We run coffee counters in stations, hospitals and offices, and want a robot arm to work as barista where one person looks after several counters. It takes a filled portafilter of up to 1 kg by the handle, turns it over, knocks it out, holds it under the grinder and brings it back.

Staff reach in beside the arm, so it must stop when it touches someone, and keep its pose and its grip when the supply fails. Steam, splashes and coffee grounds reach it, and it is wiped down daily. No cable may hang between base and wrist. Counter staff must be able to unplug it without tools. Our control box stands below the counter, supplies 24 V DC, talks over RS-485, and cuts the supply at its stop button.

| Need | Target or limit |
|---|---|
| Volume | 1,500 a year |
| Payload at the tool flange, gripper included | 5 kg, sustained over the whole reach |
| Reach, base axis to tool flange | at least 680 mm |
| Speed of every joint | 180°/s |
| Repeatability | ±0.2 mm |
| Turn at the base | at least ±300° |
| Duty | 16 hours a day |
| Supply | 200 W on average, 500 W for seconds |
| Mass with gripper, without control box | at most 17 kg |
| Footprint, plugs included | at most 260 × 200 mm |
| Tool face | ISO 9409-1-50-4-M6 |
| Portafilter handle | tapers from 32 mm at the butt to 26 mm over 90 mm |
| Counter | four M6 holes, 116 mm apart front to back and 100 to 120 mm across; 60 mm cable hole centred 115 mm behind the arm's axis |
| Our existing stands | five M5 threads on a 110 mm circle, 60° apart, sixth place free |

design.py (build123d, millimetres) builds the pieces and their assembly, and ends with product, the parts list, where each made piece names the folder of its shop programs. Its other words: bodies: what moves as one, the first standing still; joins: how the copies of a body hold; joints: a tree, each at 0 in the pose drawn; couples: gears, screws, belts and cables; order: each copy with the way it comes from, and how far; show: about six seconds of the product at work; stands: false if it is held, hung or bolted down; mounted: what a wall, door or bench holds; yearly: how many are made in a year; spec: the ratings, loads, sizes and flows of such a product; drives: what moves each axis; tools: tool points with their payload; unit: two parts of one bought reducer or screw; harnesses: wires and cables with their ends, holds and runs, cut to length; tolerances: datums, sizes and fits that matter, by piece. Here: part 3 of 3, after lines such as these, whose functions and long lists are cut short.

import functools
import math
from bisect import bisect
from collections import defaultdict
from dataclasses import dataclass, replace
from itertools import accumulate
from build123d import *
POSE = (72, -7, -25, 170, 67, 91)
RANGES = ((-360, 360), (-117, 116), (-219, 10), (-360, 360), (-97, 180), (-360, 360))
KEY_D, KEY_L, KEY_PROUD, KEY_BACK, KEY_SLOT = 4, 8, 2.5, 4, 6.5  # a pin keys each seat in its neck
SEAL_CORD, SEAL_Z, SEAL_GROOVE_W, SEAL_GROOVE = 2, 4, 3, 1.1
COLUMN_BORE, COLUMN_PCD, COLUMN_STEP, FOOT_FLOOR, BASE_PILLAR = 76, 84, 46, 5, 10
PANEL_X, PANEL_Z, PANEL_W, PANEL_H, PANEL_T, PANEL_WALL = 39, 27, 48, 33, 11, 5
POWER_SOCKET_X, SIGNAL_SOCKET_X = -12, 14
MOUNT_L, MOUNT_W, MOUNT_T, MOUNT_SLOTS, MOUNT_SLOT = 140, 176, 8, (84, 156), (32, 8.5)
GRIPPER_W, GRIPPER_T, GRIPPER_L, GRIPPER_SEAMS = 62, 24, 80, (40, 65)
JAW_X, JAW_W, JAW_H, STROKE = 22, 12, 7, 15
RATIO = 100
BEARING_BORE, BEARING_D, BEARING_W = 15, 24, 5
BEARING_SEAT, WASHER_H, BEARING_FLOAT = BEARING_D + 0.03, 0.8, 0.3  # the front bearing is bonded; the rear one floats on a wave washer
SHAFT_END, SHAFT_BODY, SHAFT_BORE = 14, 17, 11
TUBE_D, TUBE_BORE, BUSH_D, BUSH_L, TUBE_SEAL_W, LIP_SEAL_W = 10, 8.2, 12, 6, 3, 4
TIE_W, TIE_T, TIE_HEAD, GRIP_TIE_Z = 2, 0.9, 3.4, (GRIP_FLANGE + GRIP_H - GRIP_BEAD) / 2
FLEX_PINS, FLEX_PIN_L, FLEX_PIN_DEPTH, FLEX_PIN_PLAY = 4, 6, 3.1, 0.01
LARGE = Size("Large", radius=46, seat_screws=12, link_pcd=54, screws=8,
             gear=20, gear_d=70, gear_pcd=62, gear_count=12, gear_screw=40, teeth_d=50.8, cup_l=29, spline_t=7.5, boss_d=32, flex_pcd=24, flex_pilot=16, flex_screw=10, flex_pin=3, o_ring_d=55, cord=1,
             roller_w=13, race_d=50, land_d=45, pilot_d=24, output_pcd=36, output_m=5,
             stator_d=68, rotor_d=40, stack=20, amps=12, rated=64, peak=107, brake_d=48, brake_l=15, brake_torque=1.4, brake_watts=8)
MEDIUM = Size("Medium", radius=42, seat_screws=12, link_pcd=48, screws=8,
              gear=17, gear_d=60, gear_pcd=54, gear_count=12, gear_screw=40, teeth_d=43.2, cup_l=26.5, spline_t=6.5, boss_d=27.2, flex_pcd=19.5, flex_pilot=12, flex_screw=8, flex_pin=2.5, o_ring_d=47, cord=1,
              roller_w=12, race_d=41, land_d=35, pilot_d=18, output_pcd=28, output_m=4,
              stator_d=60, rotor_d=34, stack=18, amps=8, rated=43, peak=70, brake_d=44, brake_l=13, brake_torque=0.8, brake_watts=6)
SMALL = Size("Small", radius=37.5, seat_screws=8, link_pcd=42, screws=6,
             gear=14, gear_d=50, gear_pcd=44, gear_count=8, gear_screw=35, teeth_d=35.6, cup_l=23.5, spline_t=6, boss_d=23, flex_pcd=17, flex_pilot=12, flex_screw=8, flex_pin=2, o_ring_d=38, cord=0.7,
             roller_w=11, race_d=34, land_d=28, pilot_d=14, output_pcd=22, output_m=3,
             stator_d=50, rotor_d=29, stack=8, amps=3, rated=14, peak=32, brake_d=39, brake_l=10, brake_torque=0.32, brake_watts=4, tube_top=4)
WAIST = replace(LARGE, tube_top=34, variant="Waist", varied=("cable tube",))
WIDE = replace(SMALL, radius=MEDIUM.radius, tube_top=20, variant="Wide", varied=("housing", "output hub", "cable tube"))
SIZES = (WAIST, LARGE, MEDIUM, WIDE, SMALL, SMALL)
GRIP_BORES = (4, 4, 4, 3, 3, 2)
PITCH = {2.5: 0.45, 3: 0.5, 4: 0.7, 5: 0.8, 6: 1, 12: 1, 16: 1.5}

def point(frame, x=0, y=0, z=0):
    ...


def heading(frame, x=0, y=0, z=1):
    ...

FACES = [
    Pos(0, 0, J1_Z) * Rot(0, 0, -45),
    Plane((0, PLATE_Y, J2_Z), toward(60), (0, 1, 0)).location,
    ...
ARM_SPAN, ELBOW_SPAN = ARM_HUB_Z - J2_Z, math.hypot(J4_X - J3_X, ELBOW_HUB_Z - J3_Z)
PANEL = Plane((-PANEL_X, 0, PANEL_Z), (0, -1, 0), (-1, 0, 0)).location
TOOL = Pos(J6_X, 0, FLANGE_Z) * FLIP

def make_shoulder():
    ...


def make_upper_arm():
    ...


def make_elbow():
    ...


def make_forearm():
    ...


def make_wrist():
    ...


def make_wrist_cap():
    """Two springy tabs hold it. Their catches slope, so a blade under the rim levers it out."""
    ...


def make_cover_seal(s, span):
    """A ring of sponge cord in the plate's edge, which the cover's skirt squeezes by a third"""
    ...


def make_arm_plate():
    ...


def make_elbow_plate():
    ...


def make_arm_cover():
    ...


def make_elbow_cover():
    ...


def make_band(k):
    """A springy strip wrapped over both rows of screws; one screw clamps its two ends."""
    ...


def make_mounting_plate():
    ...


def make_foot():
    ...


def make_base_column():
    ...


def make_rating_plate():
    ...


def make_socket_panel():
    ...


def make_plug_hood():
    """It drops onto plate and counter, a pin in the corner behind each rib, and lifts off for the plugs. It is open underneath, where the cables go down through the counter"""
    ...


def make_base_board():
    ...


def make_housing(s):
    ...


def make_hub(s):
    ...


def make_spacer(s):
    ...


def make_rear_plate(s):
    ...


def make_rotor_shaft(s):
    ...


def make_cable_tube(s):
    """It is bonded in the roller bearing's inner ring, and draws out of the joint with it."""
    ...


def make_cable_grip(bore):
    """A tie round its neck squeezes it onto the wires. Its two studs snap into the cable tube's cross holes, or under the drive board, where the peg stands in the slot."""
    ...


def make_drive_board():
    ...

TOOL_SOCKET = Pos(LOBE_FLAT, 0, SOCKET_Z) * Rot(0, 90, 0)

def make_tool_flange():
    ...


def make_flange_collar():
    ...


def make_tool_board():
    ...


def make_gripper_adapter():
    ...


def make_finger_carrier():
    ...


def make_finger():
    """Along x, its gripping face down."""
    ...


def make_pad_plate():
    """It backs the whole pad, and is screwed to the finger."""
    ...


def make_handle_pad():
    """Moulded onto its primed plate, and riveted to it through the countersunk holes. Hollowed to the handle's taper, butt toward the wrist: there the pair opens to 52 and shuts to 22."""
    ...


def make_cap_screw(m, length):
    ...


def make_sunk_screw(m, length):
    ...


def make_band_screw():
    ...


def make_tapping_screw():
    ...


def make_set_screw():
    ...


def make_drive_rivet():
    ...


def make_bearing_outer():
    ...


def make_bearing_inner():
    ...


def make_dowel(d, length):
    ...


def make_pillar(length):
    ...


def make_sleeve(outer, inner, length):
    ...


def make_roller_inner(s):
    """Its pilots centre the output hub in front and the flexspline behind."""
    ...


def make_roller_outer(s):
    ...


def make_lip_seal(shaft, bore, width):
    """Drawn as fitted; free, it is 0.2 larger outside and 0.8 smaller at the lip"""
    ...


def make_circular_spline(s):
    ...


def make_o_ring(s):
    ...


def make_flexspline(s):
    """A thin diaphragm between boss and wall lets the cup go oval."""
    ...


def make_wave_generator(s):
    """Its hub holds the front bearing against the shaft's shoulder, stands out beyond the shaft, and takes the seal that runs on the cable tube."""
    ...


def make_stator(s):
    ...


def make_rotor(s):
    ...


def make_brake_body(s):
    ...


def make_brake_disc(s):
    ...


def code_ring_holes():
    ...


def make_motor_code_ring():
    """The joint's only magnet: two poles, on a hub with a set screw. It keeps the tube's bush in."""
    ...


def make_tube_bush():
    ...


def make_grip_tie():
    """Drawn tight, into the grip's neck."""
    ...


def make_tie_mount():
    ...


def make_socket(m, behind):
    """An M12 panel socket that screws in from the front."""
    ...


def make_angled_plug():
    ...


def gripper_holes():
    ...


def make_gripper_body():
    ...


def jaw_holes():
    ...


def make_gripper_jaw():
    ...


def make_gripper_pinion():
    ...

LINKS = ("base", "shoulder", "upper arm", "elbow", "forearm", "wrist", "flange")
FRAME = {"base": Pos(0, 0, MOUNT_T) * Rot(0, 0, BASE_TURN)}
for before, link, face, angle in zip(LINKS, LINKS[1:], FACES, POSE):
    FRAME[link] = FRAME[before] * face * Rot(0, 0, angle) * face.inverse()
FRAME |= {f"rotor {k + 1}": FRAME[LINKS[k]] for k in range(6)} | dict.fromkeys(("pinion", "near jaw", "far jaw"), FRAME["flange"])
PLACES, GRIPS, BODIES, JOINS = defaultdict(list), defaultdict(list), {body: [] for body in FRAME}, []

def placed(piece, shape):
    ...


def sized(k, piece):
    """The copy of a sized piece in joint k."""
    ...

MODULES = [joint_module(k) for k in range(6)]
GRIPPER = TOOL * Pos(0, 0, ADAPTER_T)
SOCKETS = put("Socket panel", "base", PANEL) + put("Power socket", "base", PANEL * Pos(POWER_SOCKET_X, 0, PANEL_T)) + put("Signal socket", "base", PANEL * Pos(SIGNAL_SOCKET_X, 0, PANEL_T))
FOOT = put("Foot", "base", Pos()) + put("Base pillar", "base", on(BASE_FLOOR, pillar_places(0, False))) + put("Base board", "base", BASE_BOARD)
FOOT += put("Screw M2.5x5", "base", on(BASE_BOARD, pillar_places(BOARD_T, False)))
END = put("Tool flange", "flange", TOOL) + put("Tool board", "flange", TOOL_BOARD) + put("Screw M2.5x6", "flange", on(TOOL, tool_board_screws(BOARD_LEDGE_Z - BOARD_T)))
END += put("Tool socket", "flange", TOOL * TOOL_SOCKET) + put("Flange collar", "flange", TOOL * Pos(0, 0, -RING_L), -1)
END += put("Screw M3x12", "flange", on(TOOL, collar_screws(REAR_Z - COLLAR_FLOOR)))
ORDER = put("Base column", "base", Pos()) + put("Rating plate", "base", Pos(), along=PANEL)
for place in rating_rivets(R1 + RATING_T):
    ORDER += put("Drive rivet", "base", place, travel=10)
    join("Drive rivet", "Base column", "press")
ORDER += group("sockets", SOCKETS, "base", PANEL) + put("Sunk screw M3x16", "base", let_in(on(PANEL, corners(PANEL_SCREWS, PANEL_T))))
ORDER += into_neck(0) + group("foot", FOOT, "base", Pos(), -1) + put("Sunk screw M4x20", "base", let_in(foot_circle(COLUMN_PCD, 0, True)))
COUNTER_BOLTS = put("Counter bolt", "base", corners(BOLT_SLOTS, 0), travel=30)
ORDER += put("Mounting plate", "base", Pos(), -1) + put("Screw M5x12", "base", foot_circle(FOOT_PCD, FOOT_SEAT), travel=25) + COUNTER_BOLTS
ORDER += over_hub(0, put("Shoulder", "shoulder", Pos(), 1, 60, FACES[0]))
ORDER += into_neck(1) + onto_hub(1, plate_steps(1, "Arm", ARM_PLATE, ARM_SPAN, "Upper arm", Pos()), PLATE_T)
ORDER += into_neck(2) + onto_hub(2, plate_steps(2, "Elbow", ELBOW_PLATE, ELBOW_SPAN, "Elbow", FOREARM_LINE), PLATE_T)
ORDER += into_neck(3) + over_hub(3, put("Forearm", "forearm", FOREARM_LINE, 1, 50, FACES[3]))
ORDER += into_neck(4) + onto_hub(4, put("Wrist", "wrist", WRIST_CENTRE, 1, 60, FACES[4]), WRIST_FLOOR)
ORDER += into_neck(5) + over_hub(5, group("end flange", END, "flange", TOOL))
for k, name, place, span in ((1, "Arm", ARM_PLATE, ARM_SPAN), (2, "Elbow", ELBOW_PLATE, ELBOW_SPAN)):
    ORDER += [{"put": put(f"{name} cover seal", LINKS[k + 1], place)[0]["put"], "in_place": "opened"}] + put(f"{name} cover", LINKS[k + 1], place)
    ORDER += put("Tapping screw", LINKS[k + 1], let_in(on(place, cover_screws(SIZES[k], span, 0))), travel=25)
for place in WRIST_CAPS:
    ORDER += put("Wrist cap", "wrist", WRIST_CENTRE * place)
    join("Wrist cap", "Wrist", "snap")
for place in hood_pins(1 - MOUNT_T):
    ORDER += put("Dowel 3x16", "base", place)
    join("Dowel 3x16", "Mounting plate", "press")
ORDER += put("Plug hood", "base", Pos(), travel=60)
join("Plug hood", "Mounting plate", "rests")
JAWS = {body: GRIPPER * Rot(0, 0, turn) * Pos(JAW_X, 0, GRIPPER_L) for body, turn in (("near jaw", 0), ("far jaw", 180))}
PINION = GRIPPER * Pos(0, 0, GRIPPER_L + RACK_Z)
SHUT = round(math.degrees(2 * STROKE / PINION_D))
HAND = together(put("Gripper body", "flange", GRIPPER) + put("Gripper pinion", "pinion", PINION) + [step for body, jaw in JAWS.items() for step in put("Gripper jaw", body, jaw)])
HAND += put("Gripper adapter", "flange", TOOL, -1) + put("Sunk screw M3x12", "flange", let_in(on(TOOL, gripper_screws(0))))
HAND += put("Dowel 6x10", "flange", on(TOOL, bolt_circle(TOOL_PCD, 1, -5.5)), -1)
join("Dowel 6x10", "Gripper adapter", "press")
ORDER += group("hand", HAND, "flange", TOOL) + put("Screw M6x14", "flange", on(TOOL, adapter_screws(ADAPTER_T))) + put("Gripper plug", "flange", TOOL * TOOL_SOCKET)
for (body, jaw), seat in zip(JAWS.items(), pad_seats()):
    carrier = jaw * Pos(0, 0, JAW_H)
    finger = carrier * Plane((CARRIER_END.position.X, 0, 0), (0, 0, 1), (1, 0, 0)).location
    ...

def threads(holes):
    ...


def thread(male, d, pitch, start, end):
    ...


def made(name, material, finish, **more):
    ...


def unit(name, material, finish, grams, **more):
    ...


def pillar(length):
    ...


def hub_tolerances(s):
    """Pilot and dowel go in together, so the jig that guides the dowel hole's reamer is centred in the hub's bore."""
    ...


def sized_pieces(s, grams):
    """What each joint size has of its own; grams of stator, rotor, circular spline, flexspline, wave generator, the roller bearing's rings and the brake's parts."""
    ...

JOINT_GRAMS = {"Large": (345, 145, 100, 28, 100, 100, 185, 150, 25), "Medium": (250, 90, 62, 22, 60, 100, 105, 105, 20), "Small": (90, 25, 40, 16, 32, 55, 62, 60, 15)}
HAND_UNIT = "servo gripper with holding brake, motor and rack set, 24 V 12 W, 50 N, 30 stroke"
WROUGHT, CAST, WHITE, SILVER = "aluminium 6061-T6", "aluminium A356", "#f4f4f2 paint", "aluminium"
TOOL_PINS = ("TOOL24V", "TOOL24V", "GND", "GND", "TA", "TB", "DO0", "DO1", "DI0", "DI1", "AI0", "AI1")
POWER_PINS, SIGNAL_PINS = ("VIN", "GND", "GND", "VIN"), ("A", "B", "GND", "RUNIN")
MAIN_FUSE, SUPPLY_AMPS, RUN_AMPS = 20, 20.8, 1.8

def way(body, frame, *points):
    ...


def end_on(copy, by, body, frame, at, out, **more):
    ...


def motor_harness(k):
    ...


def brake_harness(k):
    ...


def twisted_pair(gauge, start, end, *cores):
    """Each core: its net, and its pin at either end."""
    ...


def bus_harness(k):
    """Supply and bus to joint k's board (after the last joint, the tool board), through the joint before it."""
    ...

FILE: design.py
def socket_harness(name, body, place, plug, run, nets, singles, pair_gauge=None, **pins):
    """Each net of the singles has its wire and its amps; the other two are the twisted pair."""
    rear = end_on(f"{name}-1", "solder", body, place, (0, 0, -8), (0, 0, -1), row=heading(FRAME[body] * place, 1, 0, 0), **pins)
    cores = [(net, n, n) for n, net in enumerate(nets, 1) if net not in singles]
    return {"name": name, "after": f"{name}-1", "ends": {"socket": rear, "board": plug}, "runs": [["socket", *run, "board"]],
            "wires": [[net, f"socket.{n}", f"board.{n}", *singles[net]] for n, net in enumerate(nets, 1) if net in singles],
            "cables": [twisted_pair(pair_gauge, "socket", "board", *cores)] if cores else []}


MOTOR_SLACK, BRAKE_LENGTH, ONWARD_LENGTH, TWIST_SLACK = 30, 31, 35, 1.5
BUS_LENGTHS, LINK_LENGTHS, ARM_LENGTH = (110, 175, 60, 64, 135, 150, 65), (170, 112), 121
TAIL_LENGTHS = (200, 205, 180)  # like Bus 2, each tail reaches 80 past its neck's mouth to be plugged, and falls into one loop as the joint slides in
HARNESSES = [
    *map(motor_harness, range(6)),
    *map(brake_harness, range(6)),
    *map(bus_harness, range(7)),
    # Each socket's wires lie in a loop, so that the panel can be hung aside to reach the fuse and the cell
    socket_harness("Power socket", "base", PANEL * Pos(POWER_SOCKET_X, 0, PANEL_T), {"board": "Base board-1", "ref": "J1", "amps": 12.5, "mm2": 1.5},
                   [95, *way("base", Pos(), (-26, 13, 28), (-12, 14, 29), (-4, 23, 28), (-12, 31, 26), (-21, 23, 24), (-12, 15, 23))],
                   POWER_PINS, {net: (f"AWG16 PTFE flex {colour}", MAIN_FUSE / 2) for net, colour in (("VIN", "red"), ("GND", "black"))}, pitch=3),
    socket_harness("Signal socket", "base", PANEL * Pos(SIGNAL_SOCKET_X, 0, PANEL_T), {"board": "Base board-1", "ref": "J2"},
                   [90, *way("base", Pos(), (-28, -17, 28), (-12, -19, 28), (-5, -26, 27), (-12, -32, 25), (-20, -26, 23), (-11, -20, 21))],
                   SIGNAL_PINS, {"GND": ("AWG24 PTFE black", 0.05), "RUNIN": ("AWG24 PTFE violet", RUN_AMPS)}, 26, pitch=2),
    socket_harness("Tool socket", "flange", TOOL * TOOL_SOCKET * Rot(0, 0, 90), {"board": "Tool board-1", "ref": "J2", "fitted_in_place": True}, [18],
                   TOOL_PINS, {net: ("AWG28 PTFE " + {"TOOL24V": "red", "GND": "black"}.get(net, "grey"), 0.25) for net in TOOL_PINS if net not in ("TA", "TB")}, 28, pitch=0.8),
    {"name": "Gripper lead", "after": "Gripper plug-1",
     "ends": {"plug": end_on("Tool socket-1", "M12 12", "flange", TOOL * TOOL_SOCKET, (0, 24, 16), (0, 1, 0), drawn="Gripper plug-1"),
              "gripper": end_on("Gripper body-1", "lead", "flange", GRIPPER, (6, -GRIPPER_T / 2, 8), (0, -1, 0))},
     "runs": [{"via": ["plug", 195, *way("flange", TOOL, (57, 44, -16), (44, 54, -6), (35, 42, 10), (38, 14, 12), (43, -14, 9), (41, -33, 10), (33, -44, 11), (23, -47, 12), (12, -42, 13), (6.5, -30, 14)), "gripper"], "dressed": True}],
     "cables": [{"kind": "4x0.25 black PUR cable, two twisted pairs", "d": 4.6, "from": "plug", "to": "gripper",
                 "cores": [["TOOL24V", "1", "1", "brown", 0.5], ["GND", "3", "2", "blue", 0.5], ["TA", "5", "3", "white", 0.05], ["TB", "6", "4", "black", 0.05]]}]},
]


if __name__ == "__main__":
    assembly = Compound(children=[
        *placed("Mounting plate", make_mounting_plate()),  # Mounting plate
        *placed("Foot", make_foot()),  # Foot
        *placed("Base column", make_base_column()),  # Base column
        *placed("Socket panel", make_socket_panel()),  # Socket panel
        *placed("Rating plate", make_rating_plate()),  # Rating plate
        *placed("Drive rivet", make_drive_rivet()),  # Drive rivet
        *placed("Counter bolt", make_cap_screw(6, MOUNT_T)),  # Counter bolt
        *placed("Plug hood", make_plug_hood()),  # Plug hood
        *placed("Shoulder", make_shoulder()),  # Shoulder
        *placed("Arm plate", make_arm_plate()),  # Arm plate
        *placed("Arm cover", make_arm_cover()),  # Arm cover
        *placed("Arm cover seal", make_cover_seal(LARGE, ARM_SPAN)),  # Arm cover seal
        *placed("Upper arm", make_upper_arm()),  # Upper arm
        *placed("Elbow plate", make_elbow_plate()),  # Elbow plate
        *placed("Elbow cover", make_elbow_cover()),  # Elbow cover
        *placed("Elbow cover seal", make_cover_seal(MEDIUM, ELBOW_SPAN)),  # Elbow cover seal
        *placed("Elbow", make_elbow()),  # Elbow
        *placed("Forearm", make_forearm()),  # Forearm
        *placed("Wrist", make_wrist()),  # Wrist
        *placed("Wrist cap", make_wrist_cap()),  # Wrist cap
        *placed("Flange collar", make_flange_collar()),  # Flange collar
        *placed("Tool flange", make_tool_flange()),  # Tool flange
        *placed("Gripper adapter", make_gripper_adapter()),  # Gripper adapter
        *placed("Gripper body", make_gripper_body()),  # Gripper body
        *placed("Gripper jaw", make_gripper_jaw()),  # Gripper jaw
        *placed("Gripper pinion", make_gripper_pinion()),  # Gripper pinion
        *placed("Finger carrier", make_finger_carrier()),  # Finger carrier
        *placed("Finger", make_finger()),  # Finger
        *placed("Handle pad", make_handle_pad()),  # Handle pad
        *placed("Pad plate", make_pad_plate()),  # Pad plate
        *placed("Pad screw", make_sunk_screw(3, 8)),  # Pad screw
        *placed("Grip tie", make_grip_tie()),  # Grip tie
        *placed("Cable grip 4", make_cable_grip(4)),  # Cable grip 4
        *placed("Cable grip 3", make_cable_grip(3)),  # Cable grip 3
        *placed("Cable grip 2", make_cable_grip(2)),  # Cable grip 2
        *placed("Drive board", make_drive_board()),  # Drive board
        *placed("Base board", make_base_board()),  # Base board
        *placed("Tool board", make_tool_board()),  # Tool board
        *placed("Motor code ring", make_motor_code_ring()),  # Motor code ring
        *placed("Set screw", make_set_screw()),  # Set screw
        *placed("Tie mount", make_tie_mount()),  # Tie mount
        *placed("Band screw", make_band_screw()),  # Band screw
        *placed("Tapping screw", make_tapping_screw()),  # Tapping screw
        *placed("Band J1", make_band(0)),  # Band J1
        *placed("Band J2", make_band(1)),  # Band J2
        *placed("Band J3", make_band(2)),  # Band J3
        *placed("Band J4", make_band(3)),  # Band J4
        *placed("Band J5", make_band(4)),  # Band J5
        *placed("Band J6", make_band(5)),  # Band J6
        *placed("Large housing", make_housing(LARGE)),  # Large housing
        *placed("Large output hub", make_hub(LARGE)),  # Large output hub
        *placed("Large gear spacer", make_spacer(LARGE)),  # Large gear spacer
        *placed("Large rear plate", make_rear_plate(LARGE)),  # Large rear plate
        *placed("Large rotor shaft", make_rotor_shaft(LARGE)),  # Large rotor shaft
        *placed("Large cable tube", make_cable_tube(LARGE)),  # Large cable tube
        *placed("Large stator", make_stator(LARGE)),  # Large stator
        *placed("Large rotor", make_rotor(LARGE)),  # Large rotor
        *placed("Large circular spline", make_circular_spline(LARGE)),  # Large circular spline
        *placed("Large flexspline", make_flexspline(LARGE)),  # Large flexspline
        *placed("Large flexspline pin", make_dowel(LARGE.flex_pin, FLEX_PIN_L)),  # Large flexspline pin
        *placed("Large wave generator", make_wave_generator(LARGE)),  # Large wave generator
        *placed("Large roller bearing outer", make_roller_outer(LARGE)),  # Large roller bearing outer
        *placed("Large roller bearing inner", make_roller_inner(LARGE)),  # Large roller bearing inner
        *placed("Large brake body", make_brake_body(LARGE)),  # Large brake body
        *placed("Large brake disc", make_brake_disc(LARGE)),  # Large brake disc
        *placed("Large board pillar", make_pillar(LARGE.pillar_l)),  # Large board pillar
        *placed("Large lip seal", make_lip_seal(LARGE.land_d, LARGE.seal_d, LIP_SEAL_W)),  # Large lip seal
        *placed("Large O-ring", make_o_ring(LARGE)),  # Large O-ring
        *placed("Medium housing", make_housing(MEDIUM)),  # Medium housing
        *placed("Medium output hub", make_hub(MEDIUM)),  # Medium output hub
        *placed("Medium gear spacer", make_spacer(MEDIUM)),  # Medium gear spacer
        *placed("Medium rear plate", make_rear_plate(MEDIUM)),  # Medium rear plate
        *placed("Medium rotor shaft", make_rotor_shaft(MEDIUM)),  # Medium rotor shaft
        *placed("Medium cable tube", make_cable_tube(MEDIUM)),  # Medium cable tube
        *placed("Medium stator", make_stator(MEDIUM)),  # Medium stator
        *placed("Medium rotor", make_rotor(MEDIUM)),  # Medium rotor
        *placed("Medium circular spline", make_circular_spline(MEDIUM)),  # Medium circular spline
        *placed("Medium flexspline", make_flexspline(MEDIUM)),  # Medium flexspline
        *placed("Medium flexspline pin", make_dowel(MEDIUM.flex_pin, FLEX_PIN_L)),  # Medium flexspline pin
        *placed("Medium wave generator", make_wave_generator(MEDIUM)),  # Medium wave generator
        *placed("Medium roller bearing outer", make_roller_outer(MEDIUM)),  # Medium roller bearing outer
        *placed("Medium roller bearing inner", make_roller_inner(MEDIUM)),  # Medium roller bearing inner
        *placed("Medium brake body", make_brake_body(MEDIUM)),  # Medium brake body
        *placed("Medium brake disc", make_brake_disc(MEDIUM)),  # Medium brake disc
        *placed("Medium board pillar", make_pillar(MEDIUM.pillar_l)),  # Medium board pillar
        *placed("Medium lip seal", make_lip_seal(MEDIUM.land_d, MEDIUM.seal_d, LIP_SEAL_W)),  # Medium lip seal
        *placed("Medium O-ring", make_o_ring(MEDIUM)),  # Medium O-ring

        *placed("Small housing", make_housing(SMALL)),  # Small housing
        *placed("Small output hub", make_hub(SMALL)),  # Small output hub
        *placed("Small gear spacer", make_spacer(SMALL)),  # Small gear spacer
        *placed("Small rear plate", make_rear_plate(SMALL)),  # Small rear plate
        *placed("Small rotor shaft", make_rotor_shaft(SMALL)),  # Small rotor shaft
        *placed("Small cable tube", make_cable_tube(SMALL)),  # Small cable tube
        *placed("Small stator", make_stator(SMALL)),  # Small stator
        *placed("Small rotor", make_rotor(SMALL)),  # Small rotor
        *placed("Small circular spline", make_circular_spline(SMALL)),  # Small circular spline
        *placed("Small flexspline", make_flexspline(SMALL)),  # Small flexspline
        *placed("Small flexspline pin", make_dowel(SMALL.flex_pin, FLEX_PIN_L)),  # Small flexspline pin
        *placed("Small wave generator", make_wave_generator(SMALL)),  # Small wave generator
        *placed("Small roller bearing outer", make_roller_outer(SMALL)),  # Small roller bearing outer
        *placed("Small roller bearing inner", make_roller_inner(SMALL)),  # Small roller bearing inner
        *placed("Small brake body", make_brake_body(SMALL)),  # Small brake body
        *placed("Small brake disc", make_brake_disc(SMALL)),  # Small brake disc
        *placed("Small board pillar", make_pillar(SMALL.pillar_l)),  # Small board pillar
        *placed("Small lip seal", make_lip_seal(SMALL.land_d, SMALL.seal_d, LIP_SEAL_W)),  # Small lip seal
        *placed("Small O-ring", make_o_ring(SMALL)),  # Small O-ring
        *placed("Waist cable tube", make_cable_tube(WAIST)),  # Waist cable tube
        *placed("Wide housing", make_housing(WIDE)),  # Wide housing
        *placed("Wide output hub", make_hub(WIDE)),  # Wide output hub
        *placed("Wide cable tube", make_cable_tube(WIDE)),  # Wide cable tube
        *placed("Bearing outer ring", make_bearing_outer()),  # Bearing outer ring
        *placed("Bearing inner ring", make_bearing_inner()),  # Bearing inner ring
        *placed("Tube seal", make_lip_seal(TUBE_D, SHAFT_END, TUBE_SEAL_W)),  # Tube seal
        *placed("Wave washer", make_sleeve(BEARING_D - 0.2, BEARING_D - 3.5, WASHER_H)),  # Wave washer
        *placed("Dowel 3x16", make_dowel(3, 16)),  # Dowel 3x16
        *placed("Tube bush", make_tube_bush()),  # Tube bush
        *placed("Base pillar", make_pillar(BASE_PILLAR)),  # Base pillar
        *placed("Power socket", make_socket(16, 8)),  # Power socket
        *placed("Signal socket", make_socket(12, 8)),  # Signal socket
        *placed("Tool socket", make_socket(12, 8)),  # Tool socket
        *placed("Gripper plug", make_angled_plug()),  # Gripper plug
        *placed("Dowel 3x10", make_dowel(3, 10)),  # Dowel 3x10
        *placed("Dowel 4x8", make_dowel(KEY_D, KEY_L)),  # Dowel 4x8
        *placed("Dowel 6x10", make_dowel(6, 10)),  # Dowel 6x10
        *placed("Screw M2.5x5", make_cap_screw(2.5, 5)),  # Screw M2.5x5
        *placed("Screw M2.5x6", make_cap_screw(2.5, 6)),  # Screw M2.5x6
        *placed("Screw M2.5x10", make_cap_screw(2.5, 10)),  # Screw M2.5x10
        *placed("Screw M3x6", make_cap_screw(3, 6)),  # Screw M3x6
        *placed("Screw M3x8", make_cap_screw(3, 8)),  # Screw M3x8
        *placed("Screw M3x12", make_cap_screw(3, 12)),  # Screw M3x12
        *placed("Screw M3x14", make_cap_screw(3, 14)),  # Screw M3x14
        *placed("Screw M3x35", make_cap_screw(3, 35)),  # Screw M3x35
        *placed("Screw M3x40", make_cap_screw(3, 40)),  # Screw M3x40
        *placed("Screw M4x8", make_cap_screw(4, 8)),  # Screw M4x8
        *placed("Screw M4x12", make_cap_screw(4, 12)),  # Screw M4x12
        *placed("Screw M4x14", make_cap_screw(4, 14)),  # Screw M4x14
        *placed("Screw M4x16", make_cap_screw(4, 16)),  # Screw M4x16
        *placed("Screw M5x10", make_cap_screw(5, 10)),  # Screw M5x10
        *placed("Screw M5x12", make_cap_screw(5, 12)),  # Screw M5x12
        *placed("Screw M5x14", make_cap_screw(5, 14)),  # Screw M5x14
        *placed("Screw M6x14", make_cap_screw(6, 14)),  # Screw M6x14
        *placed("Sunk screw M3x8", make_sunk_screw(3, 8)),  # Sunk screw M3x8
        *placed("Sunk screw M3x12", make_sunk_screw(3, 12)),  # Sunk screw M3x12
        *placed("Sunk screw M3x16", make_sunk_screw(3, 16)),  # Sunk screw M3x16
        *placed("Sunk screw M4x20", make_sunk_screw(4, 20)),  # Sunk screw M4x20
    ])

product = {
    "name": "Six-axis collaborative barista arm",
    "yearly": 1500,
    "pieces": {
        **made("Mounting plate", "stainless steel 304", "stainless steel"),
        **made("Foot", WROUGHT, SILVER),
        **made("Base column", WROUGHT, WHITE),
        **made("Socket panel", WROUGHT, SILVER),
        **made("Rating plate", WROUGHT, SILVER),
        **made("Plug hood", "ABS", "#eeede6 plastic"),
        **made("Shoulder", CAST, WHITE),
        **made("Upper arm", CAST, WHITE),
        **made("Elbow", CAST, WHITE),
        **made("Forearm", CAST, WHITE),
        **made("Wrist", CAST, WHITE),
        **made("Arm plate", WROUGHT, WHITE),
        **made("Elbow plate", WROUGHT, WHITE),
        **made("Arm cover", "PC-ABS", WHITE),
        **made("Elbow cover", "PC-ABS", WHITE),
        **made("Wrist cap", "PC", "#f4f4f2 plastic"),
        **{name: entry for k in range(6) for name, entry in made(f"Band J{k + 1}", WROUGHT, SILVER, flexible=True).items()},
        **made("Tool flange", WROUGHT, SILVER),
        **made("Flange collar", WROUGHT, "aluminium"),
        **made("Gripper adapter", WROUGHT, SILVER),
        **made("Finger carrier", WROUGHT, "black paint"),
        **made("Finger", "aluminium 6063-T6", "black paint"),
        **made("Handle pad", "silicone", "#e6e1cd plastic"),
        **made("Pad plate", WROUGHT, "#e6e1cd paint"),
        **{name: entry for bore in GRIP_BORES for name, entry in made(f"Cable grip {bore}", "TPU", "black plastic").items()},  # 95 Shore A
        **made("Drive board", "FR4", "green plastic"),
        **made("Base board", "FR4", "green plastic"),
        **made("Tool board", "FR4", "green plastic"),
        **{name: entry for s in SIZES for name, entry in sized_pieces(s, JOINT_GRAMS[s.name]).items()},
        "Bearing outer ring": {"bought": "BEARING 6802"},  # sealed on both sides
        "Bearing inner ring": {"bought": "BEARING 6802"},
        "Wave washer": unit("wave washer for a bearing of 24, 1.6 high when free, 40 N at 0.8", "spring steel", "blackened steel", 0.2),  # drawn flat at its fitted height
        "Grip tie": unit(f"heat-stabilised miniature cable tie, {TIE_W} wide", "PA6", "black plastic", 0.1, flexible=True),
        "Pad screw": {"bought": "ISO10642 M3x8", "material": "stainless steel", "finish": "stainless steel"},
        **{f"{name} cover seal": unit(f"closed-cell EPDM foam cord {SEAL_CORD}, spliced to a ring for the {name.lower()} plate", "foam", "light grey rubber", 0.8) for name in ("Arm", "Elbow")},
        "Motor code ring": unit("two-pole encoder magnet 11 x 20 x 2.5, N42SH, on a brass hub, bore 14", "brass", "nickel", 9, threads=threads(code_ring_holes())),
        "Set screw": {"bought": "ISO4026 M2.5x3"},
        "Tube seal": unit("rotary lip seal 10 x 14 x 3 NBR", "rubber NBR", "black rubber", 0.5),
        "Tube bush": unit("polymer plain bearing 10 x 12 x 6", "PTFE", "#d8c98a plastic", 0.4),
        "Base pillar": pillar(BASE_PILLAR),
        "Tie mount": unit("screw-on cable tie mount", "PA6", "white plastic", 0.5),
        "Power socket": unit("M12 L-coded panel socket with M16 x 1.5 thread, 4 pins, 63 V 16 A a pin", "brass", "chrome", 14, threads=[thread(True, 16, PITCH[16], 0, -8)]),
        "Signal socket": unit("M12 panel socket, 4 pins", "brass", "chrome", 9, threads=[thread(True, 12, 1, 0, -8)]),
        "Tool socket": unit("M12 panel socket, 12 pins, 30 V 1.5 A", "brass", "chrome", 9, threads=[thread(True, 12, 1, 0, -8), thread(True, 12, 1, 2, 7)]),
        "Gripper plug": unit("M12 angled plug, 12 pins", "TPU", "black plastic", 14, threads=[thread(False, 12, 1, 2.5, 7)]),
        "Gripper body": unit(HAND_UNIT, "aluminium", "#8d8880 paint", 360, threads=threads(gripper_holes())),
        "Gripper jaw": unit(HAND_UNIT, "steel", "blackened steel", 30, threads=threads(jaw_holes())),
        "Gripper pinion": unit(HAND_UNIT, "steel", "steel", 3),
        "Tapping screw": unit("ISO 7050 countersunk tapping screw 2.9 x 16", "steel", "zinc steel", 0.8, threads=[thread(True, 2.9, -1.1, -2, -16)]),
        "Drive rivet": unit("round-head grooved drive rivet for a hole of 1.5, 3 long", "stainless steel", "stainless steel", 0.06),
        "Counter bolt": unit("stainless socket head bolt M6, its length to suit the counter", "stainless steel", "stainless steel", 5),  # drawn down to the counter's face
        "Band screw": {"bought": "ISO7380 M2.5x5", "finish": "stainless steel"},
        **{name: {"bought": "ISO2338 " + name.split()[-1]} for name in PLACES if name.startswith("Dowel")},
        **{name: {"bought": "ISO4762 " + name.split()[-1]} for name in PLACES if name.startswith("Screw")},
        **{name: {"bought": "ISO10642 " + name.split()[-1]} for name in PLACES if name.startswith("Sunk screw")},
    },
    "bodies": BODIES,
    "joins": JOINS,
    "joints": [
        *[{"name": f"J{k + 1}", "type": "hinge", "on": LINKS[k], "moves": LINKS[k + 1], "at": point(FRAME[LINKS[k]] * FACES[k], z=SIZES[k].race_z),
           "axis": heading(FRAME[LINKS[k]] * FACES[k]), "range": [limit - POSE[k] for limit in RANGES[k]]} for k in range(6)],
        *[{"name": f"motor {k + 1}", "type": "hinge", "on": LINKS[k], "moves": f"rotor {k + 1}", "at": point(FRAME[LINKS[k]] * FACES[k], z=SIZES[k].motor_z),
           "axis": heading(FRAME[LINKS[k]] * FACES[k])} for k in range(6)],
        {"name": "grip", "type": "hinge", "on": "flange", "moves": "pinion", "at": point(FRAME["flange"] * PINION, z=-10), "axis": heading(FRAME["flange"] * PINION), "range": [0, SHUT]},
        *[{"name": body, "type": "slide", "on": "flange", "moves": body, "at": point(FRAME[body] * jaw, z=-5), "axis": heading(FRAME[body] * jaw, -1, 0, 0), "range": [0, STROKE]}
          for body, jaw in JAWS.items()],
    ],
    "couples": [
        *[{"follows": f"motor {k + 1}", "drive": f"J{k + 1}", "ratio": -RATIO, "between": [sized(k, "wave generator"), sized(k, "flexspline")], "unit": True} for k in range(6)],
        *[{"follows": body, "drive": "grip", "ratio": STROKE / SHUT, "between": [f"Gripper jaw-{n}", "Gripper pinion-1"], "unit": True} for n, body in enumerate(JAWS, 1)],
    ],
    "drives": [
        *[{"joint": f"J{k + 1}", "by": [sized(k, "stator"), sized(k, "rotor")], "rated": s.rated, "peak": s.peak, "speed": 180, "brake": True} for k, s in enumerate(SIZES)],
        {"joint": "grip", "by": ["Gripper body-1", "Gripper pinion-1"], "rated": 0.45, "peak": 0.45, "speed": 640, "brake": True},
    ],
    # The 5 kg include the hand. J2 holds them within its rated torque to 630 from its axis, and 3.3 kg at full stretch
    "tools": [{"on": "Tool flange-1", "at": point(FRAME["flange"] * TOOL), "payload_kg": 5}],
    "tolerances": {s.piece("output hub"): hub_tolerances(s) for s in SIZES},
    "harnesses": HARNESSES,
    "order": ORDER,
    "show": [
        {"move": {"grip": SHUT}, "seconds": 0.5},
        {"move": {"J2": -22, "J3": -8, "J5": -30}, "seconds": 1},
        {"move": {"J1": -120, "J2": 10, "J3": -45, "J4": 10, "J5": -35, "J6": 180}, "seconds": 1.5},
        {"move": {"J2": 52, "J3": -42, "J5": 10}, "seconds": 1},
        {"move": {"J1": -50, "J2": -15, "J3": -60, "J4": -90, "J5": -20, "J6": 90}, "seconds": 1.2},
        {"move": {"J1": 0, "J2": 0, "J3": 0, "J4": 0, "J5": 0, "J6": 0}, "seconds": 1.3},
        {"move": {"grip": 0}, "seconds": 0.5},
    ],
    "stands": False,
    "mounted": ["Mounting plate-1", *COUNTER_BOLTS[0]["put"]],
    "spec": {"grams": 14700, "volts": 24, "watts": 200, "mates": [["Tool flange-1", "PCD 50"], ["Foot-1", "PCD 110"]]},
}
